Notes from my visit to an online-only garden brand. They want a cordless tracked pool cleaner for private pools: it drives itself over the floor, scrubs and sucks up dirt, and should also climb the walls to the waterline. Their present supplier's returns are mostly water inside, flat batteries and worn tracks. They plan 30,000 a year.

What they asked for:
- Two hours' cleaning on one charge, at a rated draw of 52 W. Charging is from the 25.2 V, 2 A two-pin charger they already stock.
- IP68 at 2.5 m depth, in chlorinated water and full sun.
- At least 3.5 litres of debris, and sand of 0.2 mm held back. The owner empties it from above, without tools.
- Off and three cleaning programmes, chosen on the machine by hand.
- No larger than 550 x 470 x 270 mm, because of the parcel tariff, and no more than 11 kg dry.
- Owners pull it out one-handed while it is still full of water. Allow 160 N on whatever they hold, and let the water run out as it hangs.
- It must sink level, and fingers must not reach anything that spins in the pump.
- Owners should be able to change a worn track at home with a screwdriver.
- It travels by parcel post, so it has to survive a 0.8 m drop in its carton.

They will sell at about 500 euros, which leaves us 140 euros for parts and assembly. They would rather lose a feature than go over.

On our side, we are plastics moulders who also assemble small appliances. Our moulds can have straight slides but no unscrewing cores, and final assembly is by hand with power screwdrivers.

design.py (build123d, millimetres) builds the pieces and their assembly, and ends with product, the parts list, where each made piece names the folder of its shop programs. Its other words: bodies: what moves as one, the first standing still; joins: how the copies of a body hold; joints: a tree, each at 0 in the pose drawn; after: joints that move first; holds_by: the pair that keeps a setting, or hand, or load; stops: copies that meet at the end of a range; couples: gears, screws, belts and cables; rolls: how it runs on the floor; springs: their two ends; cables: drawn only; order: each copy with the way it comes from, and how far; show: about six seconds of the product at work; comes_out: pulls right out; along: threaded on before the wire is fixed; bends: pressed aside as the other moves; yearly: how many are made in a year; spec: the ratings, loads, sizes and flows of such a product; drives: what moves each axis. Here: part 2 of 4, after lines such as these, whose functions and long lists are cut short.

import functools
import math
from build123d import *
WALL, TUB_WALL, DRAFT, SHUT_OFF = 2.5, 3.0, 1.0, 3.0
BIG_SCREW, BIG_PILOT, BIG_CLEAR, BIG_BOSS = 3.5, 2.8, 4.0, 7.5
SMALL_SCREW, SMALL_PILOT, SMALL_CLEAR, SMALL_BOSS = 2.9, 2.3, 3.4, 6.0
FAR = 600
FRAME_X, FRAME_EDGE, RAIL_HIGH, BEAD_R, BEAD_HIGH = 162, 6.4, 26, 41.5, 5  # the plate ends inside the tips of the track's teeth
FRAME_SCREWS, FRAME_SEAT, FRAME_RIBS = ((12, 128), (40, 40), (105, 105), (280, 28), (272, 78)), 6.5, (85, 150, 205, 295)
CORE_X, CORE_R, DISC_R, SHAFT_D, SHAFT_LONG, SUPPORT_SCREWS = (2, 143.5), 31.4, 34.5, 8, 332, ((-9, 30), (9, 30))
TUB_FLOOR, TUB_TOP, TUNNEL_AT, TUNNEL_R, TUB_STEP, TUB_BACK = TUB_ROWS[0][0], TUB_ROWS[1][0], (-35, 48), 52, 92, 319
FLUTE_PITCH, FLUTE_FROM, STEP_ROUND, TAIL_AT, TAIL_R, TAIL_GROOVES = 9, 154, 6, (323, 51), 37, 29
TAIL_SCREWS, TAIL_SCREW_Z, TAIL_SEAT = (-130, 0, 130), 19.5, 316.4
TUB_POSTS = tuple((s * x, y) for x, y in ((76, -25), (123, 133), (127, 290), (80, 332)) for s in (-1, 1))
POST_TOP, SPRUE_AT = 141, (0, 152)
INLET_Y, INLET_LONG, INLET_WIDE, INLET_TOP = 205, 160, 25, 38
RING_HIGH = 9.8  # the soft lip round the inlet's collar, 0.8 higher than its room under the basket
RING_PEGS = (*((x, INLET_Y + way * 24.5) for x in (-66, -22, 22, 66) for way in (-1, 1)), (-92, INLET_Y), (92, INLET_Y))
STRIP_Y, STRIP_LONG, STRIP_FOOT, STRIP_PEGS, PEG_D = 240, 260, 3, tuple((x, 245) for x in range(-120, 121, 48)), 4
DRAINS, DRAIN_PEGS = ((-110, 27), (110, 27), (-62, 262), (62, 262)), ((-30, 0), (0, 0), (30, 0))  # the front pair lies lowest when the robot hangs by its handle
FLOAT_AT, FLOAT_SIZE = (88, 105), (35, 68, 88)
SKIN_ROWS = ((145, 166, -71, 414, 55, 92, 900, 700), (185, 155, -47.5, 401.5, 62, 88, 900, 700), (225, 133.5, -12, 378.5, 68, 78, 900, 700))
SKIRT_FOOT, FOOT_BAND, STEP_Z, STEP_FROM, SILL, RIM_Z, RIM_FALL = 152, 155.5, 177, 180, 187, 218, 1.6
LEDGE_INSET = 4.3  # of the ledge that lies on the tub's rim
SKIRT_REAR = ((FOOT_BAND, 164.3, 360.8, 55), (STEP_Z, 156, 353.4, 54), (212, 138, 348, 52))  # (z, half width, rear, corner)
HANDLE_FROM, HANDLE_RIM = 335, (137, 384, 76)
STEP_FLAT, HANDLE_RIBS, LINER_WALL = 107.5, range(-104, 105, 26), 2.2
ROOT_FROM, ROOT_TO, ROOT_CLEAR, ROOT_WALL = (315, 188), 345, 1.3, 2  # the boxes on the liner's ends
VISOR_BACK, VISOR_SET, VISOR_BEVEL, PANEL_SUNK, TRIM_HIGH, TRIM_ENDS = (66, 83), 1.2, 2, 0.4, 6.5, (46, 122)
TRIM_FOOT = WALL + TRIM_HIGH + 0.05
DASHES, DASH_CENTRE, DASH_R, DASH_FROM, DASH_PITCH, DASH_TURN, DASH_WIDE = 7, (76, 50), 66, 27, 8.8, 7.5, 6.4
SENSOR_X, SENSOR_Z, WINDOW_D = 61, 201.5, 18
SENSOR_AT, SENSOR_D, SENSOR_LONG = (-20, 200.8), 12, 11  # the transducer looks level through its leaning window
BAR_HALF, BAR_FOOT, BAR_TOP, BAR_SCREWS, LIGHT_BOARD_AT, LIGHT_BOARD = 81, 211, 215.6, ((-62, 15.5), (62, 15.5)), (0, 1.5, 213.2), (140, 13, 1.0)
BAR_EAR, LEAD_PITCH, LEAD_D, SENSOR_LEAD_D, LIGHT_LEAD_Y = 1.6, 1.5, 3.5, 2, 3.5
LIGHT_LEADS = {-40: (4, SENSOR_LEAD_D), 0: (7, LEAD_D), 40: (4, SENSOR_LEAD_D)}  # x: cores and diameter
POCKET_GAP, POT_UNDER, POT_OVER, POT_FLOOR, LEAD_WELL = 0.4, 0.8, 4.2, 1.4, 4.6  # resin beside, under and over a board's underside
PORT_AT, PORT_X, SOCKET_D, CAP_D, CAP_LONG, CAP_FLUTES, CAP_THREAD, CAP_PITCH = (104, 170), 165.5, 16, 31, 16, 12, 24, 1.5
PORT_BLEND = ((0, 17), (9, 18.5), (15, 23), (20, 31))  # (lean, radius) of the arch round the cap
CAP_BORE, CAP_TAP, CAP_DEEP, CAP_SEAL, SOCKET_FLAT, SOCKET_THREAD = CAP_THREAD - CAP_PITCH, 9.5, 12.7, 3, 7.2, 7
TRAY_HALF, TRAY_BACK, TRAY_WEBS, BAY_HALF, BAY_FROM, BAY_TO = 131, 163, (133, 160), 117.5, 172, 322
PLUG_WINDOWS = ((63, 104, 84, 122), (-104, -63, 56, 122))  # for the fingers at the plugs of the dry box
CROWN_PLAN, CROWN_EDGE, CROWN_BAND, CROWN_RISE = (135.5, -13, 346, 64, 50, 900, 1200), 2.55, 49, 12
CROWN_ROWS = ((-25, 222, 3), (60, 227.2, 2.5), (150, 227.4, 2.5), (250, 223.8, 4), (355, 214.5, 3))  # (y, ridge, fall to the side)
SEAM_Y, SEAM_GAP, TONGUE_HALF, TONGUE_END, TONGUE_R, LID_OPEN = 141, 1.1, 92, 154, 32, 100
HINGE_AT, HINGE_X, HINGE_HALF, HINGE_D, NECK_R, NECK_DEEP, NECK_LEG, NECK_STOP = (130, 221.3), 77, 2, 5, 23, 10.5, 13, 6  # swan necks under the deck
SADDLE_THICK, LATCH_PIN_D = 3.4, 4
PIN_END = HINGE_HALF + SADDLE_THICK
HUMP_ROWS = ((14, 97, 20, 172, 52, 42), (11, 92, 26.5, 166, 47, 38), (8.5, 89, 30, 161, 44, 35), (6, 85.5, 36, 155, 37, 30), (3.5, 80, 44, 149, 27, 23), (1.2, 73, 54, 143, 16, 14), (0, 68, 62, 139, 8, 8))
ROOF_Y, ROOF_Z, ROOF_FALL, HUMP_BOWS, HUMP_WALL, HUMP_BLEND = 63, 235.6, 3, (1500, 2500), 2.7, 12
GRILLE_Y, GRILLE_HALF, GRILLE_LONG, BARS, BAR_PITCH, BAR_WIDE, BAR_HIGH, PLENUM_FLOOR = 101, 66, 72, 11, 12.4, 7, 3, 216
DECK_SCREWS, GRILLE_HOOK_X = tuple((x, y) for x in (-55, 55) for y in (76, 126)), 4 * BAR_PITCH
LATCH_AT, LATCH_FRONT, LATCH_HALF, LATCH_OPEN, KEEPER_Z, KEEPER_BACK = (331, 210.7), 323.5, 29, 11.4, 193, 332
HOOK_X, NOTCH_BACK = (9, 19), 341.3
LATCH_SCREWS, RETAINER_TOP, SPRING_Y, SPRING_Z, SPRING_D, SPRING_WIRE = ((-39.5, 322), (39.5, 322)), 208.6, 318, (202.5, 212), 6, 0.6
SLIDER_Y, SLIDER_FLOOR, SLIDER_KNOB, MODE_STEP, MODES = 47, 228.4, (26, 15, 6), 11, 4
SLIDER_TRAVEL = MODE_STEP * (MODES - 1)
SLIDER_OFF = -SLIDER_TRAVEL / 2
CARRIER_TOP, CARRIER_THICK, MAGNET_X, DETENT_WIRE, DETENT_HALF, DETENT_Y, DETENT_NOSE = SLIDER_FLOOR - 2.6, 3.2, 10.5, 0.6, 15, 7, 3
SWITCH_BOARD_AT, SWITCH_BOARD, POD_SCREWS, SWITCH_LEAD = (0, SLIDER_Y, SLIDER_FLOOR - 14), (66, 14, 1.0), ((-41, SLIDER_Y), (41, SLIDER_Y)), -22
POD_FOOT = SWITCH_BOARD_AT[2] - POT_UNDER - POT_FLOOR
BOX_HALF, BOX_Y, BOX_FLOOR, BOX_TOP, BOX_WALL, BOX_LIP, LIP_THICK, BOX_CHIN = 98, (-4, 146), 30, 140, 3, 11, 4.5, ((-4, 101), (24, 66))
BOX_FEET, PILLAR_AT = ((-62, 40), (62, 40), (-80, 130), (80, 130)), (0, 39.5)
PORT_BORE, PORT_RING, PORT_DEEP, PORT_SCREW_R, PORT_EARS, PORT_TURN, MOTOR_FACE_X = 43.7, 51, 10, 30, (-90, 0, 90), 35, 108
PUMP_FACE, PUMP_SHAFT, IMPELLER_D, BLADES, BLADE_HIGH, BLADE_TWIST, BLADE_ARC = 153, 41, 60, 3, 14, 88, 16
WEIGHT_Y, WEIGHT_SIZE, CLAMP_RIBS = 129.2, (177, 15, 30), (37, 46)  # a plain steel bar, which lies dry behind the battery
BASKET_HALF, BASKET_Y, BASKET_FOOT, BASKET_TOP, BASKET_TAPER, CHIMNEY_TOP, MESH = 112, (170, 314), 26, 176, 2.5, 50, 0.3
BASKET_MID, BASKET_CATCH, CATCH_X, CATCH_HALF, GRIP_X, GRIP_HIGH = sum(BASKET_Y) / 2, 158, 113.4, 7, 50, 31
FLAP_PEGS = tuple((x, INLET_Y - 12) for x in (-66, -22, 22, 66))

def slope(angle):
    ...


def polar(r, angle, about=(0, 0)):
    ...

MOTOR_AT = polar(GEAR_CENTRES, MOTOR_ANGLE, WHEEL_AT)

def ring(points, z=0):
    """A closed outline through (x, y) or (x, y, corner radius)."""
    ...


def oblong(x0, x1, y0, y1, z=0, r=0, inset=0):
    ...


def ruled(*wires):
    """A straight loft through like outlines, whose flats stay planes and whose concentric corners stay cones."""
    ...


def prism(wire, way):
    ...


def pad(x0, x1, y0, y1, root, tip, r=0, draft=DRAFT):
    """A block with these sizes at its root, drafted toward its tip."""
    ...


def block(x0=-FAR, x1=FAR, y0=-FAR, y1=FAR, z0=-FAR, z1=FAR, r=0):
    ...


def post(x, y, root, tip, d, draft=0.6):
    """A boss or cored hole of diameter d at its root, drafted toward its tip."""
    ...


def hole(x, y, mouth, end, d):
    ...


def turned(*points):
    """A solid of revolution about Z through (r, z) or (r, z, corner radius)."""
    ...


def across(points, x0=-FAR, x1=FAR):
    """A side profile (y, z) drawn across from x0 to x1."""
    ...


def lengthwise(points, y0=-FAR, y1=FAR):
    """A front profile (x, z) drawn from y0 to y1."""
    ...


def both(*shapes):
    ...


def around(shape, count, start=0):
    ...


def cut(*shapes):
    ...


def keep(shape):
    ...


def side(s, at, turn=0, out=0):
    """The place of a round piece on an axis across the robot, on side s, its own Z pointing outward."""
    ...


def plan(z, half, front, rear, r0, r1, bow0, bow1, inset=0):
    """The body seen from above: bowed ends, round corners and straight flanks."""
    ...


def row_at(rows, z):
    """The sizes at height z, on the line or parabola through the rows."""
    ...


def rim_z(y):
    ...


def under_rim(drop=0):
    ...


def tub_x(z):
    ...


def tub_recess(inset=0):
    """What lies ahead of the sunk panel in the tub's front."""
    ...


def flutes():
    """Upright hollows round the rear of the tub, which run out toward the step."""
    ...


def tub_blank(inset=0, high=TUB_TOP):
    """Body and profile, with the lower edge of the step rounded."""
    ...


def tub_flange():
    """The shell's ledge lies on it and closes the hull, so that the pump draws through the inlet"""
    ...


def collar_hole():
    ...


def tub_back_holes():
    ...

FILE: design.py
def make_tub():
    floor, tower, hollows = TUB_FLOOR + TUB_WALL, POST_TOP - 13, flutes()
    room = tub_blank(TUB_WALL, TUB_TOP + 1).cut(tub_recess(TUB_WALL), *(post(x, y, tower, TUB_FLOOR, 14.5, -0.6) for x, y in TUB_POSTS))
    x, y0, y1 = INLET_LONG / 2, INLET_Y - INLET_WIDE / 2, INLET_Y + INLET_WIDE / 2
    with BuildPart() as p:
        add(tub_blank())
        for k in range(4):
            cut(*hollows[k::4])
        cut(tub_recess())
        add(tub_flange())
        cut(room)
        cut(*(post(x, y, tower - WALL, 0, 9.5, -0.6) for x, y in TUB_POSTS))
        add([post(x, y, tower, POST_TOP, BIG_BOSS + 0.5) for x, y in TUB_POSTS] + [post(x, y, floor, floor + 7.5, SMALL_BOSS) for x, y in SUPPORT_SCREWS])
        cut(*(post(x, y, POST_TOP, tower, BIG_PILOT) for x, y in TUB_POSTS), *(post(x, y, TUB_FLOOR, floor + 5.5, SMALL_PILOT) for x, y in SUPPORT_SCREWS))
        # inlet collar, basket rests and guides
        add(pad(-x - WALL, x + WALL, y0 - WALL, y1 + WALL, floor, INLET_TOP, 7.5))
        cut(pad(-x, x, y0, y1, TUB_FLOOR, INLET_TOP, 5))
        add(both(*(pad(95, 114, y - 1.1, y + 1.1, floor, BASKET_FOOT, draft=0.6) for y in (182, 250)), *(pad(108.8, 118, y - 1.4, y + 1.4, floor, 60, draft=0.6) for y in (182, 250))))
        add(both(pad(10, 100, 304.9, 307.1, floor, BASKET_FOOT, draft=0.6), pad(0, 145, 161, 163.2, floor, floor + 10, draft=0.6)))
        # seats of the dry box, drains with their pegs, and the holes of the strip and of the inlet's lip
        add([post(x, y, floor, floor + 3, BIG_BOSS + 6) for x, y in BOX_FEET])
        cut(*(post(x, y, floor + 3, floor, BIG_BOSS + 2, 8) for x, y in BOX_FEET), *(hole(x, y, 0, floor, 4.5) for x, y in BOX_FEET))
        cut(*(block(x + k * 12 - 4.5, x + k * 12 + 4.5, y + 10, y + 36, 0, floor + 0.5, 2) for x, y in DRAINS for k in range(-2, 3)), *(hole(*at, TUB_FLOOR, floor, PEG_D) for at in (*STRIP_PEGS, *RING_PEGS)))
        add([hole(*at, TUB_FLOOR, TUB_FLOOR - 3, PEG_D) for at in (SPRUE_AT, *((x + dx, y) for x, y in DRAINS for dx, _ in DRAIN_PEGS))])
        # bosses for the frames and the tail cover, which are screwed on from outside
        add(both(*(Plane.YZ * post(y, z, tub_x(z) - 1, FRAME_X + FRAME_SEAT, BIG_BOSS + 0.3) for y, z in FRAME_SCREWS)))
        cut(*both(collar_hole(), *(Plane.YZ * post(y, z, FRAME_X + FRAME_SEAT, tub_x(z) - 1.2, BIG_PILOT) for y, z in FRAME_SCREWS)))
        add([pad(x - 3.7, x + 3.7, TAIL_SEAT - 13.5, TAIL_SEAT - 1, floor, TAIL_SCREW_Z + 3.7) for x in TAIL_SCREWS] + [block(x - 5, x + 5, TAIL_SEAT - 2, TAIL_SEAT, floor, TAIL_SCREW_Z + 4) for x in TAIL_SCREWS])
        cut(*tub_back_holes())
    return p.part


def tail_body(inset=0):
    (y, z), r, front = TAIL_AT, TAIL_R - inset, TUB_BACK + 0.3 - bool(inset)

    def section(x, back):
        arc = [Vector(x, *polar(r - 0.03 * back, a, (y + back, z))) for a in (-88, 0, 88)]
        line = [arc[2], Vector(x, front, z + r + 0.15), Vector(x, front, z - r - 0.15), arc[0]]
        return Wire([Edge.make_three_point_arc(*arc), *(Edge.make_line(a, b) for a, b in zip(line, line[1:]))])

    flare = Solid.make_loft([section(x + inset * k, back) for x, back, k in ((134, 0, 0), (143, 1.6, 0.2), (151, 6, 0.6), (156, 12, 1), (FRAME_X - WALL - 0.2, 19, 1))])
    return ruled(section(-134, 0), section(134, 0)).fuse(*both(flare))


def tail_vents():
    """Notches in both edges, which let the air out and the water in"""
    return both(block(106, 120, 300, TUB_BACK + 3.3, 0, 100, 1.5))


def tail_recesses(grow=0):
    """Open to the rear and downward, for the screws"""
    half = 4.2 + grow
    return [Plane.XZ * pad(x - half, x + half, 0, TAIL_SCREW_Z + half, grow - TAIL_SEAT - WALL, -375, half - 0.3, -DRAFT) for x in TAIL_SCREWS]


def make_tail_cover():
    arc = Edge.make_three_point_arc(*(Vector(0, *polar(TAIL_R + 4.1, a, TAIL_AT)) for a in (-88, 0, 88)))
    path = Wire([Edge.make_line(arc @ 0 - (arc % 0) * 8, arc @ 0), arc, Edge.make_line(arc @ 1, arc @ 1 + (arc % 1) * 8)])
    groove = Solid.sweep(Face(Wire.make_circle(5, Plane(path @ 0, x_dir=(1, 0, 0), z_dir=path % 0))), path)
    with BuildPart() as p:
        add(tail_body())
        cut(tail_body(TUB_WALL))
        cut(*(Pos((k - TAIL_GROOVES // 2) * FLUTE_PITCH, 0, 0) * groove for k in range(TAIL_GROOVES)))
        add([wall & tail_body(1.5).fuse(block(y1=TUB_BACK + 1, z0=TUB_FLOOR)) for wall in tail_recesses(WALL)])
        cut(*tail_recesses(), *(Plane.XZ * hole(x, TAIL_SCREW_Z, -TAIL_SEAT, -TAIL_SEAT - WALL, BIG_CLEAR) for x in TAIL_SCREWS))
        cut(*tail_vents(), block(y0=TAIL_AT[0] + 15) - Plane.YZ * hole(TAIL_AT[0] + 14.5, TAIL_AT[1], -200, 200, 2 * TAIL_R + 3))  # the second leaves a land on the rim of each flare
        keep(Plane.XZ * pad(WALL + 0.1 - FRAME_X, FRAME_X - WALL - 0.1, 0, 120, 4 - TUB_BACK, -400, draft=0.55))
    return p.part


def make_drain_flap():
    with BuildPart() as p:
        with BuildSketch():
            with Locations((0, 23)):
                RectangleRounded(76, 46, 4)
            with Locations(*((x, 6) for x, _ in DRAIN_PEGS)):
                Circle(PEG_D / 2 - 0.04, mode=Mode.SUBTRACT)
        extrude(amount=1.5)
    return p.part


def flap_bar(pegs, thick):
    """A bar that is welded onto the pegs of a flap and clamps its edge"""
    with BuildPart() as p:
        with BuildSketch():
            RectangleRounded(2 * pegs[-1][0] + 12, 9, 2)
            with Locations(*((x, 0) for x, _ in pegs)):
                Circle(PEG_D / 2, mode=Mode.SUBTRACT)
        extrude(amount=thick)
    return p.part


def make_drain_bar():
    return flap_bar(DRAIN_PEGS, 1.5)


def make_inlet_bar():
    return flap_bar(FLAP_PEGS, 2)


def barbed_peg():
    """Up through the tub's floor"""
    r, floor = PEG_D / 2, TUB_FLOOR + TUB_WALL
    return turned((0, TUB_FLOOR), (r, TUB_FLOOR), (r, floor), (r + 0.6, floor), (r + 0.6, floor + 0.6), (r - 1, floor + 5), (0, floor + 5))


def make_strip():
    """A thin blade that folds over a drain cover, on a foot whose barbed pegs are pushed through the tub's floor"""
    y, peg = STRIP_Y, barbed_peg()
    with BuildPart() as p:
        add(block(-STRIP_LONG / 2, STRIP_LONG / 2, y - 2, y + 10, TUB_FLOOR - 2, TUB_FLOOR, 2))
        add(pad(-STRIP_LONG / 2 + 1, STRIP_LONG / 2 - 1, y - 0.6, y + 0.6, TUB_FLOOR - 2, STRIP_FOOT, draft=1.2))
        add([Pos(*at) * peg for at in STRIP_PEGS])
    return p.part


def make_inlet_ring():
    """A lip that stops the sand that comes down between the inlet's collar and the basket. It leans toward the collar, so that the water presses it up; its pegs go down through the tub's floor."""
    x, y, floor = INLET_LONG / 2 + WALL, INLET_WIDE / 2 + WALL, TUB_FLOOR + TUB_WALL
    top, peg = floor + RING_HIGH, Rot(180, 0, 0) * barbed_peg()
    outline = lambda z, out: oblong(-x, x, INLET_Y - y, INLET_Y + y, z, 7.5, -out)
    with BuildPart() as p:
        add(prism(outline(floor, 12), (0, 0, 2)) - prism(outline(floor, 7.1), (0, 0, 2)))
        add(ruled(outline(floor, 8), outline(top, 4.5)) - ruled(outline(floor, 7), outline(top, 3.5)))
        add([Pos(*at, TUB_FLOOR + floor) * peg for at in RING_PEGS])
    return p.part


def make_trim_weight():
    with BuildPart() as p:
        Box(*WEIGHT_SIZE, align=(Align.CENTER, Align.CENTER, Align.MIN))
    return p.part


def make_float():
    thick, long, high = FLOAT_SIZE
    with BuildPart() as p:
        with BuildSketch():
            RectangleRounded(high, long, 6)
        extrude(amount=thick, taper=2)
        fillet(p.faces().sort_by(Axis.Z)[-1].edges(), 3)
    return p.part


# ---------------------------------------------------------------- upper body

@functools.cache
def skin(inset=0):
    """The leaning wall of the upper body, inset square to itself."""
    return Solid.make_loft([plan(*row, inset * lean) for row, lean in zip(SKIN_ROWS, (1.08, 1.15, 1.25))])


def handle_hole(inset=0, low=STEP_Z - 5, high=230):
    """The hand slot inside the carrying handle; it narrows downward."""
    half, rear, r = HANDLE_RIM
    return ruled(*(plan(z, half, 100, rear, 20, r, 900, 700, inset + (rim_z(rear) - z) * slope(SHUT_OFF)) for z in (low, high)))


def behind_handle(ahead=0):
    """What lies behind the ends of the hand slot."""
    end = lambda z: (HANDLE_FROM - ahead + (rim_z(HANDLE_FROM) - z) * slope(SHUT_OFF), z)
    return across([end(100), (FAR, 100), (FAR, 260), end(260)])


def latch_notch():
    return pad(-46.3, 46.3, 300, NOTCH_BACK, KEEPER_Z + 1.5, 260, draft=-SHUT_OFF)


def cup(x, y, top):
    """A well that takes a screw down to a post of the tub."""
    return post(x, y, POST_TOP, top, 13, -0.8)


def cup_bore(x, y, top):
    return post(x, y, POST_TOP + WALL, top, 8.5, -0.8).fuse(hole(x, y, POST_TOP, POST_TOP + WALL, BIG_CLEAR))


def boss_cores(x, y, foot, top, pilot):
    """The pilot hole of a tall boss, and the hollow under it."""
    floor = top - 4.5 * pilot
    return post(x, y, top, floor, pilot), post(x, y, foot, floor - WALL, 1.5 * pilot)


def port_arch(inset=0):
    """The arch of the charging port, open downward; its flanks blend into the leaning wall."""
    y, foot = PORT_AT[0], SKIRT_FOOT - 2

    def outline(lean, r):
        arc = [Vector(0, *polar(r, a, (y, PORT_AT[1] - foot))) for a in (3, 90, 177)]
        line = [arc[2], Vector(0, y - r - 1.2, 0), Vector(0, y + r + 1.2, 0), arc[0]]
        return Pos(PORT_X - inset - lean / 8, 0, foot) * Rot(0, -lean, 0) * Wire([Edge.make_three_point_arc(*arc), *(Edge.make_line(a, b) for a, b in zip(line, line[1:]))])

    return Solid.make_loft([outline(lean, r - inset) for lean, r in PORT_BLEND])


def foot_outline(z, inset=0):
    """The foot of the shell: the leaning wall's front and flanks, and the skirt's rear."""
    (_, half, front, _, r0, _, bow, _), (_, _, rear, r1) = row_at(SKIN_ROWS, z), row_at(SKIRT_REAR, z)
    return plan(z, half, front, rear, r0, r1, bow, 1200, inset)


def foot_prism(inset, top):
    """The upright band at the foot, carried up to top with its draft."""
    return ruled(*(Pos(0, 0, z - FOOT_BAND) * foot_outline(FOOT_BAND, inset + (z - FOOT_BAND) * slope(0.8)) for z in (SKIRT_FOOT - 4, top)))


def lap_joint():
    """The room inside a lip round the tub's rim and a ledge that lies on it"""
    return prism(foot_outline(TUB_TOP, WALL + 0.4), (0, 0, -12)).fuse(ruled(foot_outline(TUB_TOP, LEDGE_INSET), Pos(0, 0, 80) * foot_outline(TUB_TOP, LEDGE_INSET + 0.8)))


def visor_opening(grow=0):
    """The notch in the shell for visor and trims, seen from the side."""
    a, b, end = *VISOR_BACK, TRIM_ENDS[1]
    low = lambda y: rim_z(y) - WALL - TRIM_HIGH
    return across([(-100, SILL), (a + grow, SILL, 6), (b + grow, low(b + grow)), (end - 4 + grow, low(end - 4 + grow)), (end + grow, rim_z(end) - WALL), (end + grow + 0.5, 240), (-100, 240)])


def socket_hole():
    return Plane.YZ * hole(*PORT_AT, PORT_X - WALL - 1, 200, SOCKET_D + 0.3) & block(y1=PORT_AT[0] + SOCKET_FLAT + 0.15)


def tray_room():
    """What lies open above the tray; its sides lean, where the halves of the mould shut on each other."""
    return pad(-TRAY_HALF, TRAY_HALF, 0, BAY_FROM, SILL, 240, draft=-SHUT_OFF)


def skirt_outline(z, inset=0):
    """Its flanks cross the leaning wall at a fine angle, so that the step begins at nothing."""
    _, half, rear, r = row_at(SKIRT_REAR, z)
    arcs = [e for e in plan(z, half, 0, rear, 20, r, 900, 1200, inset).edges() if e.center().Y > 250]
    end, nose = max((v for e in arcs for v in e.vertices()), key=lambda v: v.X), -100
    step = row_at(SKIN_ROWS, STEP_Z)[1] - SKIRT_REAR[1][1]
    x = row_at(SKIN_ROWS, z)[1] - inset + step * (STEP_FROM - nose) / (SKIRT_REAR[1][2] - SKIRT_REAR[1][3] - STEP_FROM)
    line = [Vector(-end.X, end.Y, z), Vector(-x, nose, z), Vector(x, nose, z), Vector(end.X, end.Y, z)]
    return Wire([*arcs, *(Edge.make_line(a, b) for a, b in zip(line, line[1:]))])


@functools.cache
def skirt_body(inset=0):
    """The body under the handle: it draws in from the flanks toward the rear, and rises to the rim inside the hand slot."""
    return Solid.make_loft([skirt_outline(z, inset) for z in (SKIRT_FOOT - 4, STEP_Z + 4, 214)])


def under_step():
    """Under the handle; toward the flanks the step rises by its draft."""
    rise = (200 - STEP_FLAT) * slope(0.6)
    return lengthwise([(-200, 100), (200, 100), (200, STEP_Z + rise), (STEP_FLAT, STEP_Z), (-STEP_FLAT, STEP_Z), (-200, STEP_Z + rise)], STEP_FROM - 30, 450)


@functools.cache
def upright_room(wall=WALL):
    """Over the skirt's edge the room rises upright, so that the core draws"""
    return ruled(*(Pos(0, 0, rise) * skirt_outline(STEP_Z, wall + 0.4 + rise * slope(0.6)) for rise in (-6, 36)))


def shell_room(wall):
    return skin(wall) & under_rim(wall) & skirt_body(wall + 0.15).fuse(upright_room(wall) - behind_handle(wall))


def handle_room(inset=0):
    """The inside of the handle, open downward, from the tips of its roots on."""
    y, z = ROOT_FROM[0] + 1.5 * inset, ROOT_FROM[1]
    return skin(WALL + inset) & under_rim(WALL + inset) & across([(y - 1, STEP_Z - 4), (450, STEP_Z - 4), (450, z + 24), (y + 24, z + 24), (y, z)], -200, 200)


def hull_back():
    """What closes the hull inside the handle: the skirt, and a wall at each end of the hand slot."""
    skirt = skirt_body() & block(z1=STEP_Z + 3).fuse(behind_handle(WALL))
    return skirt.fuse((upright_room() & behind_handle(WALL)) - behind_handle())


def over_skirt(inset=0, lean=0.6):
    """The part of the handle's roots that stands over the skirt, where no core of the shell's mould can reach."""
    foot = ruled(*(Pos(0, 0, z - FOOT_BAND) * foot_outline(FOOT_BAND, inset - ROOT_CLEAR - (z - STEP_Z) * slope(lean)) for z in (SKIRT_FOOT - 2, 215)))
    return foot.fuse(pad(-200, 200, 200, ROOT_TO - inset, SKIRT_FOOT - 2, 215, draft=-lean))


def handle_ribs():
    """They tie the handle's wall to the liner"""
    room = (skin(1) & under_rim(1) & block(y0=ROOT_TO, z0=STEP_Z)) - handle_hole()
    return [pad(x - 1.05, x + 1.05, 360, 420, RIM_Z - 10, STEP_Z - 1, draft=0.55) & room for x in HANDLE_RIBS]


def visor_bevel():
    """The bevel round the opening, from the face of the visor out to the leaning wall."""
    def rail(grow, inset):
        (a, b), end, foot = VISOR_BACK, TRIM_ENDS[1], SILL - grow
        low = lambda y: rim_z(y) - WALL - TRIM_HIGH - grow
        on_flank = lambda v: Vector(row_at(SKIN_ROWS, v.Y)[1] - inset, v.X, v.Y)
        front = [e for e in plan(*row_at(SKIN_ROWS, foot), inset).edges() if e.center().Y < 50]
        start, out = max((v for e in front for v in e.vertices()), key=lambda v: v.X), 1.2 * grow
        way = ring([(start.Y, foot), (a + out / 3, foot, 6 + grow), (b + grow / 2, low(b)), (end - 4 + out / 2, low(end - 4)), (end + 2.5 + 1.7 * grow, rim_z(end) + 1.5), (start.Y, 240)]).edges()[:5]
        flank = [Edge.make_spline([on_flank(e @ (k / 4)) for k in range(5)], parameters=list(range(5))) for e in way]
        return [*(e.mirror(Plane.YZ).reversed() for e in flank[::-1]), *front, *flank]

    rails = rail(-VISOR_BEVEL / 2, 1.5 * VISOR_SET), rail(1.5 * VISOR_BEVEL, -VISOR_SET / 2), rail(-VISOR_BEVEL / 2, -VISOR_SET)
    faces = [Face.make_surface_from_curves(a, b) for k in range(3) for a, b in zip(rails[k - 1], rails[k])]
    return Solid(Shell([*faces, *(Face(Wire.make_polygon([edges[k] @ -k for edges in rails])) for k in (0, -1))]))


def hinge_saddles():
    """Two for each arm of the lid, with a slot in which its pin lies"""
    (y, z), slot = HINGE_AT, HINGE_D / 2 + 0.15
    way_in = across([(y - slot, z - HINGE_D / 2 - 0.1, slot - 0.05), (y + slot, z - HINGE_D / 2 - 0.1, slot - 0.05), (y + slot + 0.15, 235), (y - slot - 0.15, 235)], HINGE_X - 10, HINGE_X + 10)
    cheeks = [pad(HINGE_X + way * (HINGE_HALF + 0.05), HINGE_X + way * (PIN_END + 0.05), y - 6.5, y + 6.5, SILL, z + 1, draft=0.55) - way_in for way in (-1, 1)]
    fins = [pad(HINGE_X + way * (HINGE_HALF + 1.5), HINGE_X + way * (HINGE_HALF + 9), y + 3, y + 5.4, SILL, PLENUM_FLOOR - WALL - 2, draft=0.55) for way in (-1, 1)]
    return both(*cheeks, *fins)


HANDLE_PLACE = Pos(0, HANDLE_FROM, rim_z(HANDLE_RIM[1]))


def make_shell():
    """Its origin is in the hand slot, since it shrinks toward the liner over which it is moulded."""
    sill_front, (sensor_y, sensor_z) = row_at(SKIN_ROWS, SILL)[2], SENSOR_AT
    under_lid = (Pos(0, 0, -0.6) * crown(WALL)).fuse(block(z1=PLENUM_FLOOR))
    with BuildPart() as p:
        add(skin() & under_rim())
        cut(under_step() - skirt_body())
        cut(block(z1=FOOT_BAND + 4) - foot_prism(0.15, FOOT_BAND + 5))
        add(port_arch())
        cut(shell_room(WALL) & lap_joint())
        cut(port_arch(WALL))
        # handle and hand slot
        cut(handle_room() - hull_back())
        cut((handle_hole() & behind_handle()) - skirt_body())
        add(handle_ribs())
        # tray under the deck, tied to the flanks by webs
        add((skin(1.9) & block(y1=VISOR_BACK[0] - 4, z0=SILL - WALL, z1=SILL)).fuse(block(-TRAY_HALF, TRAY_HALF, 50, TRAY_BACK, SILL - WALL, SILL)))
        add(both(*(pad(TRAY_HALF - 3, 170, y - 1.3, y + 1.3, RIM_Z, STEP_Z, draft=0.6) & skin(1) & under_rim(1) - tray_room() for y in TRAY_WEBS)))
        cut(block(z1=SKIRT_FOOT), visor_opening())
        cut(visor_bevel())
        cut(tray_room(), block(-BAY_HALF, BAY_HALF, 100, BAY_TO, 200), latch_notch())
        add([cup(x, y, SILL if y < TRAY_BACK else rim_z(y) - 1) for x, y in TUB_POSTS])
        cut(*(cup_bore(x, y, 230) for x, y in TUB_POSTS))
        # keeper of the latch on three webs
        webs = [pad(x - 1.3, x + 1.3, KEEPER_BACK - 5, 360, 210, KEEPER_Z - 5, draft=0.6) & skirt_body(1) & under_rim(1) for x in (-HOOK_X[1] - 3, 0, HOOK_X[1] + 3)]
        add([web - (latch_notch() & block(z0=KEEPER_Z + 4)) for web in webs])
        add(across([(KEEPER_BACK - 4, KEEPER_Z), (KEEPER_BACK, KEEPER_Z), (KEEPER_BACK, KEEPER_Z + 1.5), (KEEPER_BACK - 2.5, KEEPER_Z + 4), (KEEPER_BACK - 4, KEEPER_Z + 4)], -HOOK_X[1] - 3, HOOK_X[1] + 3))
        # lip behind the visor, bosses, the saddles of the lid's hinge, and a wall that rises under the lid's seam and covers it
        lip = [prism(plan(SILL, *row_at(SKIN_ROWS, SILL)[1:], inset), (0, 0, 1.2)) for inset in (5.4, 7.6)]
        add((lip[0] - lip[1]) & block(y1=VISOR_BACK[0] - 6))
        bosses = [(at, PLENUM_FLOOR - WALL, BIG_BOSS, BIG_PILOT) for at in DECK_SCREWS] + [(at, BAR_FOOT - 2, SMALL_BOSS, SMALL_PILOT) for at in BAR_SCREWS] + [(at, POD_FOOT, SMALL_BOSS, SMALL_PILOT) for at in POD_SCREWS]
        add([post(*at, SILL, top, d + 0.5) for at, top, d, _ in bosses])
        cut(*(core for at, top, _, d in bosses for core in boss_cores(*at, SILL - WALL, top, d)))
        add(hinge_saddles())
        add(pad(-GRILLE_HALF, GRILLE_HALF, TONGUE_END - 2, TONGUE_END + 2, SILL, 230, draft=0.6) & under_lid)
        # a cradle for each sensor
        add(both(pad(SENSOR_X - 1, SENSOR_X + 1, sensor_y - 2.2, sensor_y + SENSOR_LONG + 2.2, SILL, sensor_z - SENSOR_D / 2 + 1.8),
                 *(pad(SENSOR_X - 7.9, SENSOR_X + 7.9, sensor_y + y - 1, sensor_y + y + 1, SILL, sensor_z) for y in (2.5, SENSOR_LONG - 2.5))))
        cut(*both(Plane.XZ * hole(SENSOR_X, sensor_z, 0.15 - sensor_y, -0.15 - sensor_y - SENSOR_LONG, SENSOR_D + 0.1)))
        cut(hole(0, GRILLE_Y, SILL - 3, SILL + 1, IMPELLER_D + 9), *(block(*window, SILL - 3, SILL + 1, 8) for window in PLUG_WINDOWS))
        cut(pad(-6, 6, sill_front + 2.2, sill_front + 5, SILL, SILL - 0.8), socket_hole())  # room for the scar of the visor's gate
    return p.part.translate(-HANDLE_PLACE.position, transform=True)

def liner_body():
    """The wall of the hand slot, with a block in each root of the handle."""
    wall = (handle_hole() & behind_handle() & under_rim()) - handle_hole(LINER_WALL, STEP_Z - 6)
    end = (handle_room() & over_skirt() & block(x0=STEP_FLAT)) - (upright_room() - behind_handle()) - handle_hole(LINER_WALL / 2, STEP_Z - 6)
    return wall.fuse(*both(end)) - hull_back() - under_step()


def make_handle_liner():
    """The shell is moulded over it; the ribbed boxes on its ends keep the handle's roots hollow."""
    over_floor = ruled(*(Pos(0, 0, rise) * skirt_outline(STEP_Z, -0.3 - rise * slope(0.6)) for rise in (-6, 36)))
    pockets = (handle_room(ROOT_WALL) & over_skirt(ROOT_WALL, -0.6)).cut(over_floor, handle_hole())
    cells = [pad(122, 170, y0, y1, STEP_Z - 5, 212, draft=0.6) & pockets for y0, y1 in ((323, 333), (334.6, 360))]
    with BuildPart() as p:
        add(liner_body())
        cut(*both(*cells))
    return p.part


def dash(k, grow=0):
    """The upright slice that holds one dash of the left trim."""
    at = polar(DASH_R, DASH_FROM + k * DASH_PITCH - 90, DASH_CENTRE)
    half = DASH_WIDE / 2 * math.cos(math.radians(DASH_FROM + k * (DASH_PITCH - DASH_TURN))) + grow
    return Location(at, k * DASH_TURN) * pad(-half, half, -20, 20, RIM_Z, 200)


def trim_spine(grow=0):
    """The strip that ties the dashes together, sunk in the visor's top edge."""
    outer, inner = (prism(plan(205, *row_at(SKIN_ROWS, 215)[1:], inset), (0, 0, 20)) for inset in (3.3 - grow, 6.5 + grow))
    return ((outer - inner) & block(polar(DASH_R, DASH_FROM - 90, DASH_CENTRE)[0] - 3 - grow, 200, y1=TRIM_ENDS[0] + 5)) - under_rim(WALL + 1.6)


def trim_band():
    return under_rim(WALL) - under_rim(WALL + TRIM_HIGH)


@functools.cache
def sensor_place(s):
    """On the visor's face, Z pointing out of it."""
    at, normal = min(skin(VISOR_SET + PANEL_SUNK).find_intersection_points(Axis((SENSOR_X, -200, SENSOR_Z), (0, 1, 0))), key=lambda hit: hit[0].Y)
    return Location(Plane((s * at.X, at.Y, at.Z), x_dir=(-normal.Y, s * normal.X, 0), z_dir=(s * normal.X, normal.Y, normal.Z)))


def sensor_holes():
    return [sensor_place(s) * hole(0, 0, -WALL, 1, WINDOW_D) for s in (-1, 1)]


def make_visor():
    panel = lengthwise([(-BAR_HALF + 7, SILL + 4, 8), (BAR_HALF - 7, SILL + 4, 8), (BAR_HALF, BAR_FOOT + 1), (-BAR_HALF, BAR_FOOT + 1)], -90, 0)
    with BuildPart() as p:
        add(skin(VISOR_SET) & visor_opening(-0.1))
        cut(skin(VISOR_SET + WALL))
        cut(panel - skin(VISOR_SET + PANEL_SUNK))
        keep(under_rim(WALL))
        cut(block(y0=TRIM_ENDS[0] - 0.1) - under_rim(TRIM_FOOT), block(-BAR_HALF - 0.15, BAR_HALF + 0.15, y1=10, z0=BAR_FOOT))
        add([pad(x - 4.5, x + 4.5, -40, y + 4.5, BAR_FOOT, BAR_FOOT - 2, 2) & skin(VISOR_SET + 1.5) for x, y in BAR_SCREWS])
        add(both(pad(SENSOR_X - 0.8, SENSOR_X + 0.8, SENSOR_AT[0] + 1.5, SENSOR_AT[0] + SENSOR_LONG - 1, BAR_FOOT - 2, SENSOR_AT[1] + SENSOR_D / 2)))  # holds the sensor in its cradle
        cut(*both(trim_spine(0.1), *(dash(k, 0.1) - under_rim(TRIM_FOOT) for k in range(DASHES))), *sensor_holes(), *(hole(x, y, 200, 220, SMALL_CLEAR) for x, y in BAR_SCREWS))
    return p.part


def make_left_trim():
    band = (skin(VISOR_SET - 0.5) & trim_band()) - skin(VISOR_SET + WALL + 0.8)
    with BuildPart() as p:
        add(band & pad(100, 200, TRIM_ENDS[0], 200, RIM_Z, 200) & visor_opening(-0.1))
        add([band & dash(k) for k in range(DASHES)])
        add(trim_spine() & under_rim(WALL))
    return p.part


def make_right_trim():
    left = make_left_trim()
    with BuildPart() as p:
        add(left)
        mirror(about=Plane.YZ, mode=Mode.REPLACE)
    return p.part


def lead_well(at, x, y, cores, grow=0):
    """A well under a board's pads, in which the cores of a lead fan out in the resin."""
    half = cores * LEAD_PITCH / 2 + 0.8 + grow
    return pad(x - half, x + half, y - 2.6 - grow, y + 2.6 + grow, at[2] - POT_UNDER, at[2] - LEAD_WELL - grow, 1.5 + grow)


def pot(at, size, leads):
    """The room for a small board and its resin: a pocket with a closed floor, studs on which the board lies, and a well for each lead."""
    (x, y, z), (long, wide, _), gap = at, size, POCKET_GAP
    pocket = pad(x - long / 2 - gap, x + long / 2 + gap, y - wide / 2 - gap, y + wide / 2 + gap, z - POT_UNDER, z + POT_OVER, 1.2, -DRAFT)
    studs = [hole(x + a * (long / 2 - 3), y + b * (wide / 2 - 2), z - POT_UNDER, z, 2.4) for a in (-1, 0.3, -0.3, 1) for b in (-1, 1)]
    return pocket.cut(*studs).fuse(*(lead_well(at, *lead[:3]) for lead in leads))


def lead_ways(at, leads):
    """Each lead fills its hole, so that no resin runs out."""
    return [hole(x, y, at[2], at[2] - LEAD_WELL - POT_FLOOR, d) for x, y, _, d in leads]


LIGHT_POT = LIGHT_BOARD_AT, LIGHT_BOARD, [(x, LIGHT_LEAD_Y, *lead) for x, lead in LIGHT_LEADS.items()]
SWITCH_POT = SWITCH_BOARD_AT, SWITCH_BOARD, [(SWITCH_LEAD, SLIDER_Y, 5, LEAD_D)]


def make_light_bar():
    at, (long, wide, _), leads = LIGHT_POT
    (_, y, z), back = at, at[1] + wide / 2 + 2.2
    with BuildPart() as p:
        add(skin(VISOR_SET - 0.5) & pad(-BAR_HALF, BAR_HALF, -40, back, BAR_FOOT, BAR_TOP))
        add(pad(-long / 2 - 2, long / 2 + 2, y - wide / 2 - 2, y + wide / 2 + 2, BAR_TOP, z + POT_OVER, 2.5))
        add([pad(x - 4.5, x + 4.5, back - 1, y + 4.5, BAR_FOOT, BAR_FOOT + BAR_EAR, 2) for x, y in BAR_SCREWS] + [lead_well(at, *lead[:3], POT_FLOOR) for lead in leads])
        cut(pot(*LIGHT_POT), *both(pad(long / 2 + 2.4, BAR_HALF - 2, y - 8, back - 2, BAR_FOOT + POT_FLOOR, 230, 1, -DRAFT)))
        cut(*(hole(x, y, BAR_FOOT, 220, SMALL_CLEAR) for x, y in BAR_SCREWS), *lead_ways(at, leads))
    return p.part


def make_switch_pod():
    at, (long, wide, _), leads = SWITCH_POT
    _, y, z = at
    with BuildPart() as p:
        add(pad(-long / 2 - 2.2, long / 2 + 2.2, y - wide / 2 - 2.2, y + wide / 2 + 2.2, POD_FOOT, z + POT_OVER, 3))
        add([block(POD_SCREWS[0][0] - 5, POD_SCREWS[1][0] + 5, y - 5, y + 5, POD_FOOT, POD_FOOT + 2, 3), lead_well(at, *leads[0][:3], POT_FLOOR)])
        cut(pot(*SWITCH_POT), *(hole(x, y, 200, 230, SMALL_CLEAR) for x, y in POD_SCREWS))
        cut(*lead_ways(at, leads))
    return p.part


def make_sensor_window():
    """Rubber has nearly the sound speed of water, so the beam passes it unbent."""
    r, bore = WINDOW_D / 2 + 0.2, WINDOW_D / 2 - 1.5
    with BuildPart() as p:
        revolve(Plane.XZ * Face(ring([(0, -1.2), (bore - 0.1, -1.2), (bore, -3.8), (r - 0.5, -3.8), (r + 0.3, -2.7), (r, -2.3), (r, 0), (r + 0.7, 0), (r + 0.7, 0.9, 0.5), (bore + 0.2, 0.9, 0.5), (bore, 0.2), (0, 0.2)])), Axis.Z)
    return p.part


def make_charge_cap():
    r, thread = CAP_D / 2, CAP_THREAD / 2
    flute = Solid.make_cone(1.7, 2.3, 12, Plane((r + 0.1, 0, 3.5), z_dir=(-0.1, 0, 1)))
    with BuildPart() as p:
        revolve(Plane.XZ * Face(ring([(thread + 0.4, 0), (r, 0), (r - 0.05, 3), (r - 1.5, CAP_LONG - 3, 2), (r - 4, CAP_LONG), (8, CAP_LONG), (7.4, CAP_LONG - 1.2), (0, CAP_LONG - 1.2),
                                      (0, CAP_DEEP), (CAP_BORE / 2 - 0.03, CAP_DEEP), (CAP_BORE / 2, CAP_TAP), (thread, CAP_TAP), (thread, 0.4)])), Axis.Z)
        cut(*around(flute, CAP_FLUTES))
    return p.part


def make_cap_seal():
    with BuildPart() as p:
        Cylinder(CAP_BORE / 2 + 0.25, CAP_SEAL, align=(Align.CENTER, Align.CENTER, Align.MIN))
    return p.part


# ---------------------------------------------------------------- deck, lid, latch and slider

@functools.cache
def crown(drop=0):
    """Deck and lid as one shallow dome: a cambered top inside a steeper band."""
    tilt = Pos(0, 0, RIM_Z - drop) * Rot(-RIM_FALL, 0, 0)
    inset, edge = 1.8 * bool(drop), CROWN_EDGE
    rise = lambda k: edge + CROWN_RISE * k / CROWN_BAND
    band = ruled(*(tilt * plan(z, *CROWN_PLAN, k) for z, k in (((-3, inset), (rise(inset), inset + 0.1), (rise(CROWN_BAND), CROWN_BAND)) if drop else ((-3, -0.1), (edge - 0.7, 0.1), (rise(1.2), 1.2), (rise(CROWN_BAND), CROWN_BAND)))))
    sections = []
    for y, ridge, fall in CROWN_ROWS:
        arc = [Vector(x, y, ridge - drop - fall * abs(x) / 145) for x in (-145, 0, 145)]
        line = [arc[2], Vector(145, y, 190), Vector(-145, y, 190), arc[0]]
        sections.append(Wire([Edge.make_three_point_arc(*arc), *(Edge.make_line(a, b) for a, b in zip(line, line[1:]))]))
    return band & Solid.make_loft(sections)


def roof_z(y):
    return ROOF_Z - (y - ROOF_Y) * slope(ROOF_FALL)


@functools.cache
def hump(drop=0):
    """A low mound round the outlet, whose shoulders run out into the crown."""
    tilt = Pos(0, ROOF_Y, ROOF_Z - drop) * Rot(-ROOF_FALL, 0, 0) * Pos(0, -ROOF_Y, 0)
    return tilt * Solid.make_loft([plan(-deep, *sizes, *HUMP_BOWS) for deep, *sizes in HUMP_ROWS])


def deck_outline(gap=0):
    """The seam runs straight in from the flanks, then round the foot of the hump; the lid's edge leans, where its mould shuts."""
    def outline(z, grow):
        x, y, end, r = TONGUE_HALF + grow, SEAM_Y - SEAM_GAP / 2 + grow, TONGUE_END + grow, TONGUE_R + grow
        centre = (x - r, end - r)
        start = math.degrees(math.asin((y - centre[1]) / r))
        arc = Edge.make_three_point_arc(*(Vector(*polar(r, a, centre), z) for a in (start, (start + 90) / 2, 90)))
        back = arc.mirror(Plane.YZ).reversed()
        line = [back @ 1, *(Vector(a, b, z) for a, b in ((-200, y), (-200, -100), (200, -100), (200, y))), arc @ 0]
        return Wire([arc, Edge.make_line(arc @ 1, back @ 0), back, *(Edge.make_line(a, b) for a, b in zip(line, line[1:]))])

    return ruled(*(outline(z, gap + bool(gap) * (z - CROWN_ROWS[2][1] + 1) * slope(SHUT_OFF)) for z in (190, 250)))


def plenum(inset=0, top=245):
    return pad(-GRILLE_HALF + inset, GRILLE_HALF - inset, GRILLE_Y - GRILLE_LONG / 2 + inset, GRILLE_Y + GRILLE_LONG / 2 - inset, PLENUM_FLOOR + min(inset, 0), top, 5 - inset, -1.2)


def slider_well(grow=0, top=245):
    long, wide, _ = SLIDER_KNOB
    x, y = (long + SLIDER_TRAVEL) / 2 + 0.3 + grow, wide / 2 + 0.4 + grow
    return pad(-x, x, SLIDER_Y - y, SLIDER_Y + y, SLIDER_FLOOR - grow, top, 6.4 + grow, -4)


GRILLE_PLACE = Pos(0, GRILLE_Y, roof_z(GRILLE_Y)) * Rot(-ROOF_FALL, 0, 0)
GRILLE_CATCH = PLENUM_FLOOR - WALL - roof_z(GRILLE_Y) - 0.3


def stop_line(reach):
    """Under the deck, where the leg of a swan neck lies when the lid is open."""
    return polar(reach, NECK_STOP, HINGE_AT)


def make_deck():
    rim = ((skin() & under_rim()) - under_rim(WALL)) & visor_opening(-0.1)
    seat, (y, z) = Pos(0, 0, RIM_Z) * Rot(-RIM_FALL, 0, 0), HINGE_AT
    under = hump(0.8).fuse(block(z1=CROWN_ROWS[2][1] - WALL + 0.6))
    rack_y, stem = SLIDER_Y + DETENT_Y + DETENT_NOSE - 0.45, 6
    modes, field = [SLIDER_OFF + k * MODE_STEP for k in range(MODES)], (SLIDER_KNOB[0] + SLIDER_TRAVEL) / 2 + 0.9
    notches = [(x + dx, rack_y + dy) for x in modes for dx, dy in ((-1.4, 0), (0, 0.8), (1.4, 0))]
    with BuildPart() as p:
        add(crown() - under_rim(-0.02))
        add(hump())
        fillet(p.edges(Select.NEW), HUMP_BLEND)
        add([rim, (crown() & under_rim(-0.5)) - under_rim(1) & block(y1=TRIM_ENDS[1] - 3)])
        cut(crown(WALL), hump(HUMP_WALL), seat * prism(plan(-8, *CROWN_PLAN, 2), (0, 0, 6)))
        # ribs that hold the lid's pins down, and the stops of its swan necks
        add(both(*(pad(x - 0.9, x + 0.9, y - 4, y + 4, 234, z + HINGE_D / 2 + 0.2, draft=0.6) & under for x in (HINGE_X - PIN_END + 1.5, HINGE_X + PIN_END - 1.5))))
        add(both(across([stop_line(10), stop_line(24), (stop_line(24)[0], 234), (stop_line(10)[0], 234)], HINGE_X - 2, HINGE_X + 2) & pad(HINGE_X - 1.1, HINGE_X + 1.1, y + 10, y + 24, 234, z, draft=0.6) & under))
        keep(deck_outline())
        # outlet plenum, with ledges under every second bar of the grille
        add([plenum(-WALL) & under, slider_well(2.3) & hump(0.8)])
        cut(plenum())
        add([pad(k * BAR_PITCH - 1.1, k * BAR_PITCH + 1.1, GRILLE_Y + way * 32.4, GRILLE_Y + way * 38, PLENUM_FLOOR, 240, draft=0.6) & plenum(-1) & GRILLE_PLACE * block(z1=-WALL)
             for k in range(-(BARS // 2), BARS // 2 + 1, 2) for way in (-1, 1)])
        cut(hole(0, GRILLE_Y, 200, 225, IMPELLER_D + 2), *(hole(x, y, 200, 225, BIG_CLEAR) for x, y in DECK_SCREWS))
        cut(*both(block(GRILLE_HOOK_X + 1, GRILLE_HOOK_X + 3.75, GRILLE_Y - 5.9, GRILLE_Y + 3.9, 200, 225)))
        # the slider's well, slot and detent rack
        add(pad(-24, 24, rack_y - 1, rack_y + 2.4, 236, CARRIER_TOP - 2, draft=0.6) & under)
        cut(prism(ring([(-25, rack_y - 2), (25, rack_y - 2), (25, rack_y), *notches[::-1], (-25, rack_y)], SLIDER_FLOOR - 2.3), (0, 0, -4)))
        cut(slider_well(), block(SLIDER_OFF - stem, -SLIDER_OFF + stem, SLIDER_Y - 2.9, SLIDER_Y + 2.9, CARRIER_TOP - 3, 235))
        # the sunk field in front of the slider, with a tick at each mode
        cut(pad(-field, field, SLIDER_Y - 14, SLIDER_Y, SLIDER_FLOOR - 1, 240, 5, -4) - hump(0.4))
        cut(*(block(x - 0.5, x + 0.5, SLIDER_Y - 12, SLIDER_Y - 9.3, SLIDER_FLOOR - 1, 240) - hump(0.8) for x in modes))
    return p.part


def make_grille():
    x, y = GRILLE_HALF + 0.05, GRILLE_LONG / 2
    rows = [(k - BARS // 2) * BAR_PITCH for k in range(BARS)]
    bar = ruled(*(oblong(-BAR_WIDE / 2, BAR_WIDE / 2, -y + 0.6, y - 0.6, z, 2.6, inset) for z, inset in ((0, 0), (BAR_HIGH - 1, 0.2), (BAR_HIGH, 1.1))))
    leg = ruled(oblong(BAR_WIDE / 2 - 2.2, BAR_WIDE / 2, -4.5, 4.5, -WALL), oblong(BAR_WIDE / 2 - 1.5, BAR_WIDE / 2 + 0.22, -4.2, 4.2, GRILLE_CATCH - 3))
    barb = lengthwise([(BAR_WIDE / 2 - 1, GRILLE_CATCH), (BAR_WIDE / 2 + 0.95, GRILLE_CATCH), (BAR_WIDE / 2 + 0.95, GRILLE_CATCH - 0.6), (BAR_WIDE / 2 + 0.22, GRILLE_CATCH - 3), (BAR_WIDE / 2 - 1, GRILLE_CATCH - 3)], -4.2, 4.2)
    with BuildPart() as p:
        with BuildSketch():
            RectangleRounded(2 * x, 2 * y, 5)
            with Locations(*((at + BAR_PITCH / 2, 0) for at in rows[:-1])):
                RectangleRounded(BAR_PITCH - BAR_WIDE, 2 * y - 8, 1, mode=Mode.SUBTRACT)
        extrude(amount=-WALL)
        add([Pos(at, 0, 0) * bar for at in rows])
        cut(*(pad(at - 1.2, at + 1.2, -y + 5, y - 5, -WALL, 0.6, 1, 3) for at in rows))
        add(both(Pos(GRILLE_HOOK_X, 0, 0) * leg, Pos(GRILLE_HOOK_X, 0, 0) * barb))
    return p.part


def latch_outline(grow=0, z=190):
    half = [(22 + grow, LATCH_FRONT - 3.6 * grow, 3), (LATCH_HALF + grow, LATCH_AT[0] - 3 - 3 * grow, 3), (LATCH_HALF + grow, LATCH_AT[0] + 3.5), (34 + grow, 347 + 4 * grow, 1)]
    return ring([*half, *((-x, *rest) for x, *rest in half[::-1])], z)


def neck_room(reach=HINGE_HALF + 1):
    """The hollow of the left swan neck, through which the deck's edge passes; it opens outward, for the mould's slide."""
    def outline(x):
        grow, leg = x * slope(DRAFT), NECK_STOP - LID_OPEN
        r, set_back = NECK_R + grow, Vector(*polar(grow, leg - 90), HINGE_X + x)
        arc = [Vector(*polar(r, a, HINGE_AT), HINGE_X + x) for a in (leg - math.degrees(math.asin(grow / r)), -45, 0)]
        line = [arc[2], arc[2] + Vector(0, 12), Vector(*polar(-12, leg, HINGE_AT)) + set_back, arc[0]]
        return Wire([Edge.make_three_point_arc(*arc), *(Edge.make_line(a, b) for a, b in zip(line, line[1:]))])

    return (Plane.YZ * Solid.make_loft([outline(x) for x in (-reach, reach)])) & deck_outline(SEAM_GAP)


def swan_neck():
    """The left arm of the hinge: down from the lid, round the deck's edge and up to its pin"""
    (y, z), r = HINGE_AT, NECK_R + NECK_DEEP
    arc = [Vector(*polar(r, a, HINGE_AT), HINGE_X - 5) for a in (-111, -60, -20)]
    line = [arc[2], *(Vector(*at, HINGE_X - 5) for at in ((y + r + 14, z + 2), (y + r + 14, z + 6), (y + 8, z + 6), (y + 8, z + 1.5), (y - NECK_LEG, z + 1.5))), arc[0]]
    blank = Plane.YZ * prism(Wire([Edge.make_three_point_arc(*arc), *(Edge.make_line(a, b) for a, b in zip(line, line[1:]))]), (0, 0, 10))
    arm = (blank & pad(HINGE_X - HINGE_HALF, HINGE_X + HINGE_HALF, 100, 200, z + 6, SILL, draft=0.55) & crown(1).fuse(block(z1=z))) - neck_room()
    return arm.fuse(Plane.YZ * post(y, z, HINGE_X - PIN_END, HINGE_X + PIN_END, HINGE_D + 0.1, 0.55))


def make_lid():
    pivot_y, under = LATCH_AT[0], Pos(0, 0, -1) * crown()
    with BuildPart() as p:
        add(crown() - under_rim(-0.02))
        cut(crown(WALL), deck_outline(SEAM_GAP), prism(latch_outline(0.5), (0, 0, 40)))
        add(both(swan_neck()))
        add([pad(-100, 100, at - 0.9, at + 0.9, 232, low, draft=0.6) & under for at, low in ((195, 218), (BASKET_MID, 215.5), (285, 213))])
        add(pad(-30, 30, BASKET_MID - 0.9, BASKET_MID + 0.9, 232, BASKET_TOP + WALL + GRIP_HIGH + 0.4, draft=0.6) & under)  # keeps the buoyant basket on its seat
        add([post(*at, 220, RETAINER_TOP, SMALL_BOSS + 0.4) & under for at in LATCH_SCREWS] + [pad(-5, 5, SPRING_Y - 4, SPRING_Y - 2, 220, SPRING_Z[1] + WALL) & under])
        add(both(*(pad(LATCH_HALF + 1.2, LATCH_HALF + 7, pivot_y + way * 2.1, pivot_y + way * 4.6, 217, RETAINER_TOP, draft=0.6) & under for way in (-1, 1))))
        add([pad(x - 1, x + 1, at - 12, at, 220, RETAINER_TOP, draft=0.6) & under for x, at in LATCH_SCREWS])  # heels of the retainer
        cut(*both(block(LATCH_HALF, LATCH_HALF + 7, pivot_y - 2.1, pivot_y + 2.1, RETAINER_TOP, LATCH_AT[1] + LATCH_PIN_D / 2 + 0.2)))  # seats of the latch's pins
        cut(*(post(*at, RETAINER_TOP, RETAINER_TOP + 7.5, SMALL_PILOT) for at in LATCH_SCREWS))
    return p.part


def make_latch():
    (y, z), tail = LATCH_AT, SPRING_Z[1]
    plate = across([(LATCH_FRONT - 1, 215.7), (336, 214.8), (349, 211.3), (349, 213.8), (336, 217.5, 15), (LATCH_FRONT - 1, 218.4)], -40, 40)
    leg, nose = KEEPER_BACK + 0.6, KEEPER_Z - 0.4
    hook = across([(leg, 215.4), (leg + 3, 215.4), (leg + 2.6, nose - 4.4), (leg - 0.3, nose - 4.4), (leg - 2.6, nose - 1), (leg - 2.6, nose), (leg + 0.2, nose)], -30, 30)
    with BuildPart() as p:
        extrude(Face(latch_outline()), amount=40, dir=(0, 0, 1))
        keep(plate)
        cut(pad(-15, 15, 330, 340, 220, 216.6, 3, 30))
        add(both(hook & pad(*HOOK_X, 300, 360, 216, 180, draft=0.6)))
        add(across([(SPRING_Y - 4, tail), (LATCH_FRONT + 2.8, tail), (LATCH_FRONT + 2.9, 216), (LATCH_FRONT, 216), (LATCH_FRONT, tail + 2.5), (SPRING_Y - 4, tail + 2.5)], -6, 6))
        add(pad(-LATCH_HALF - 2.7, LATCH_HALF + 2.7, NOTCH_BACK + 0.6, NOTCH_BACK + 2.4, 213.8, rim_z(NOTCH_BACK) + 0.25))  # closes the gap to the skirt
        add(post(0, SPRING_Y, tail, tail - 1.5, SPRING_D - 2 * SPRING_WIRE - 0.6, 8))
        add(both(pad(LATCH_HALF - 2.5, LATCH_HALF + 1, y - 2.2, y + 2.8, 215.6, z - 2) & block(x1=LATCH_HALF), Plane.YZ * hole(y, z, LATCH_HALF - 1, LATCH_HALF + 6, LATCH_PIN_D)))
    return p.part


def make_latch_retainer():
    low, x, y = RETAINER_TOP - WALL, LATCH_SCREWS[1][0] + 5, LATCH_SCREWS[1][1] - 12.5
    half = [(x, y, 3), (x, LATCH_AT[0] + 5, 3), (LATCH_HALF + 0.8, LATCH_AT[0] + 5), (LATCH_HALF + 0.8, SPRING_Y + 6.5, 2)]
    with BuildPart() as p:
        extrude(Face(ring([*half, *((-x, *rest) for x, *rest in half[::-1])], low)), amount=WALL, dir=(0, 0, 1))
        add(post(0, SPRING_Y, low, SPRING_Z[0] - 2, SPRING_D + 5.5))
        cut(post(0, SPRING_Y, RETAINER_TOP, SPRING_Z[0], SPRING_D + 1.8, 6), *(hole(*at, low, RETAINER_TOP, SMALL_CLEAR) for at in LATCH_SCREWS))
    return p.part


def make_latch_spring():
    with BuildPart() as p:
        with BuildSketch():
            Circle(SPRING_D / 2)
            Circle(SPRING_D / 2 - SPRING_WIRE, mode=Mode.SUBTRACT)
        extrude(amount=SPRING_Z[1] - SPRING_Z[0])
    return p.part


def make_slider():
    long, wide, high = SLIDER_KNOB
    stem = CARRIER_TOP - SLIDER_FLOOR - 0.1
    with BuildPart() as p:
        with BuildSketch():
            RectangleRounded(long, wide, 6)
        extrude(amount=high, taper=3)
        fillet(p.faces().sort_by(Axis.Z)[-1].edges(), 1.2)
        cut(pad(-long / 2 + 2, long / 2 - 2, -wide / 2 + 2, wide / 2 - 2, 0, high - 2, 4, 3), pad(-0.7, 0.7, -5, 5, high, high - 0.4, draft=20))
        add([pad(-2.8, 2.8, -2.8, 2.8, high - 2, stem, 1, 0.6), pad(-6.06, 6.06, -1, 1, high - 2, stem - 1.2, draft=0.6) - block(-3.2, 3.2, z1=stem)])
        cut(post(0, 0, stem, high - 1.8, SMALL_PILOT))
    return p.part


def make_slider_carrier():
    """Its wings shut the slot in every mode."""
    half, wire, wing = DETENT_HALF, DETENT_WIRE, SLIDER_TRAVEL + 7
    with BuildPart() as p:
        add([pad(-half - 3, half + 3, -5.5, 4.5, -1.8, -CARRIER_THICK, 2), block(-wing, wing, -5.5, 4.5, -1.8, 0, 2)])
        cut(hole(0, 0, 0, -5, SMALL_CLEAR), *both(block(3, 6.2, -1.1, 1.1, -1.4, 1), block(half - wire / 2 + 0.25, half + 1.5, DETENT_PATH[0][1], 6, -wire - 0.3, 1)))
        cut(hole(MAGNET_X, -0.5, -CARRIER_THICK, -1.2, 6.15))
    return p.part


DETENT_PATH = [(-DETENT_HALF, -1.5), (-DETENT_HALF, DETENT_Y), (-DETENT_NOSE - 0.5, DETENT_Y), (0, DETENT_Y + DETENT_NOSE + 0.5), (DETENT_NOSE + 0.5, DETENT_Y), (DETENT_HALF, DETENT_Y), (DETENT_HALF, -1.5)]
DETENT_BEND = 1.2


def make_detent_spring():
    with BuildPart() as p:
        with BuildLine() as path:
            FilletPolyline(*DETENT_PATH, radius=DETENT_BEND)
        with BuildSketch(Plane((*DETENT_PATH[0], 0), z_dir=(0, 1, 0))):
            Circle(DETENT_WIRE / 2)
        sweep(path=path.line)
    return p.part


# ---------------------------------------------------------------- sealed unit

def box_plan(grow, root, tip, draft=DRAFT):
    return pad(-BOX_HALF - grow, BOX_HALF + grow, BOX_Y[0] - grow, BOX_Y[1] + grow, root, tip, 10 + grow, draft)


def box_body(inset=0, top=BOX_TOP):
    """A box whose chin is cut back to clear the brush tunnel."""
    (y0, z0), (y1, z1) = BOX_CHIN
    chin = across([(2 * y0 - y1 + inset, 2 * z0 - z1 + inset / 2), (y1 + inset, z1 + inset / 2, 6), (y1 + 0.8 + inset, BOX_FLOOR + inset, 2 * BOX_WALL - inset), (200, BOX_FLOOR + inset), (200, 200), (-50, 200)], -120, 120)
    body = (box_plan(-inset, top, BOX_FLOOR - 1) & chin).solid()
    walls = [face for face in body.faces() if abs(face.normal_at().Z + math.sin(math.radians(DRAFT))) < 1e-4]
    feet = [edge for face in walls for edge in face.edges() if sum(edge in wall.edges() for wall in walls) == 1 and edge.center().Z < top - 1]
    return body.fillet(1.5 * BOX_WALL - inset, feet)


def port(deep):
    """The ring that takes a motor flange, with its three screw bosses; its mouth is at z = 0."""
    ears = [Rot(0, 0, a) * shape for a in PORT_EARS for shape in (post(PORT_SCREW_R, 0, -deep, 0, SMALL_BOSS + 0.4), pad(PORT_RING / 2 - 1, PORT_SCREW_R - 2, -1.1, 1.1, -deep, 0, draft=0.6))]
    return [post(0, 0, -deep, 0, PORT_RING + 0.4), *ears]


def port_bores():
    r = PORT_BORE / 2
    return [turned((0, 0), (r + 1.75, 0), (r + 1.45, -0.5), (r + 1.45, -2.9), (r, -2.9), (r - 0.13, -PORT_DEEP - 5), (0, -PORT_DEEP - 5)),
            *(post(*polar(PORT_SCREW_R, a), 0, -8.5, SMALL_PILOT) for a in PORT_EARS)]


MOTOR_PLACES = [side(s, MOTOR_AT, PORT_TURN, MOTOR_FACE_X - FRAME_X) for s in (1, -1)]
PUMP_PLACE = Location((0, GRILLE_Y, PUMP_FACE), 90)
FLANGE_PLACES = [*MOTOR_PLACES, PUMP_PLACE]
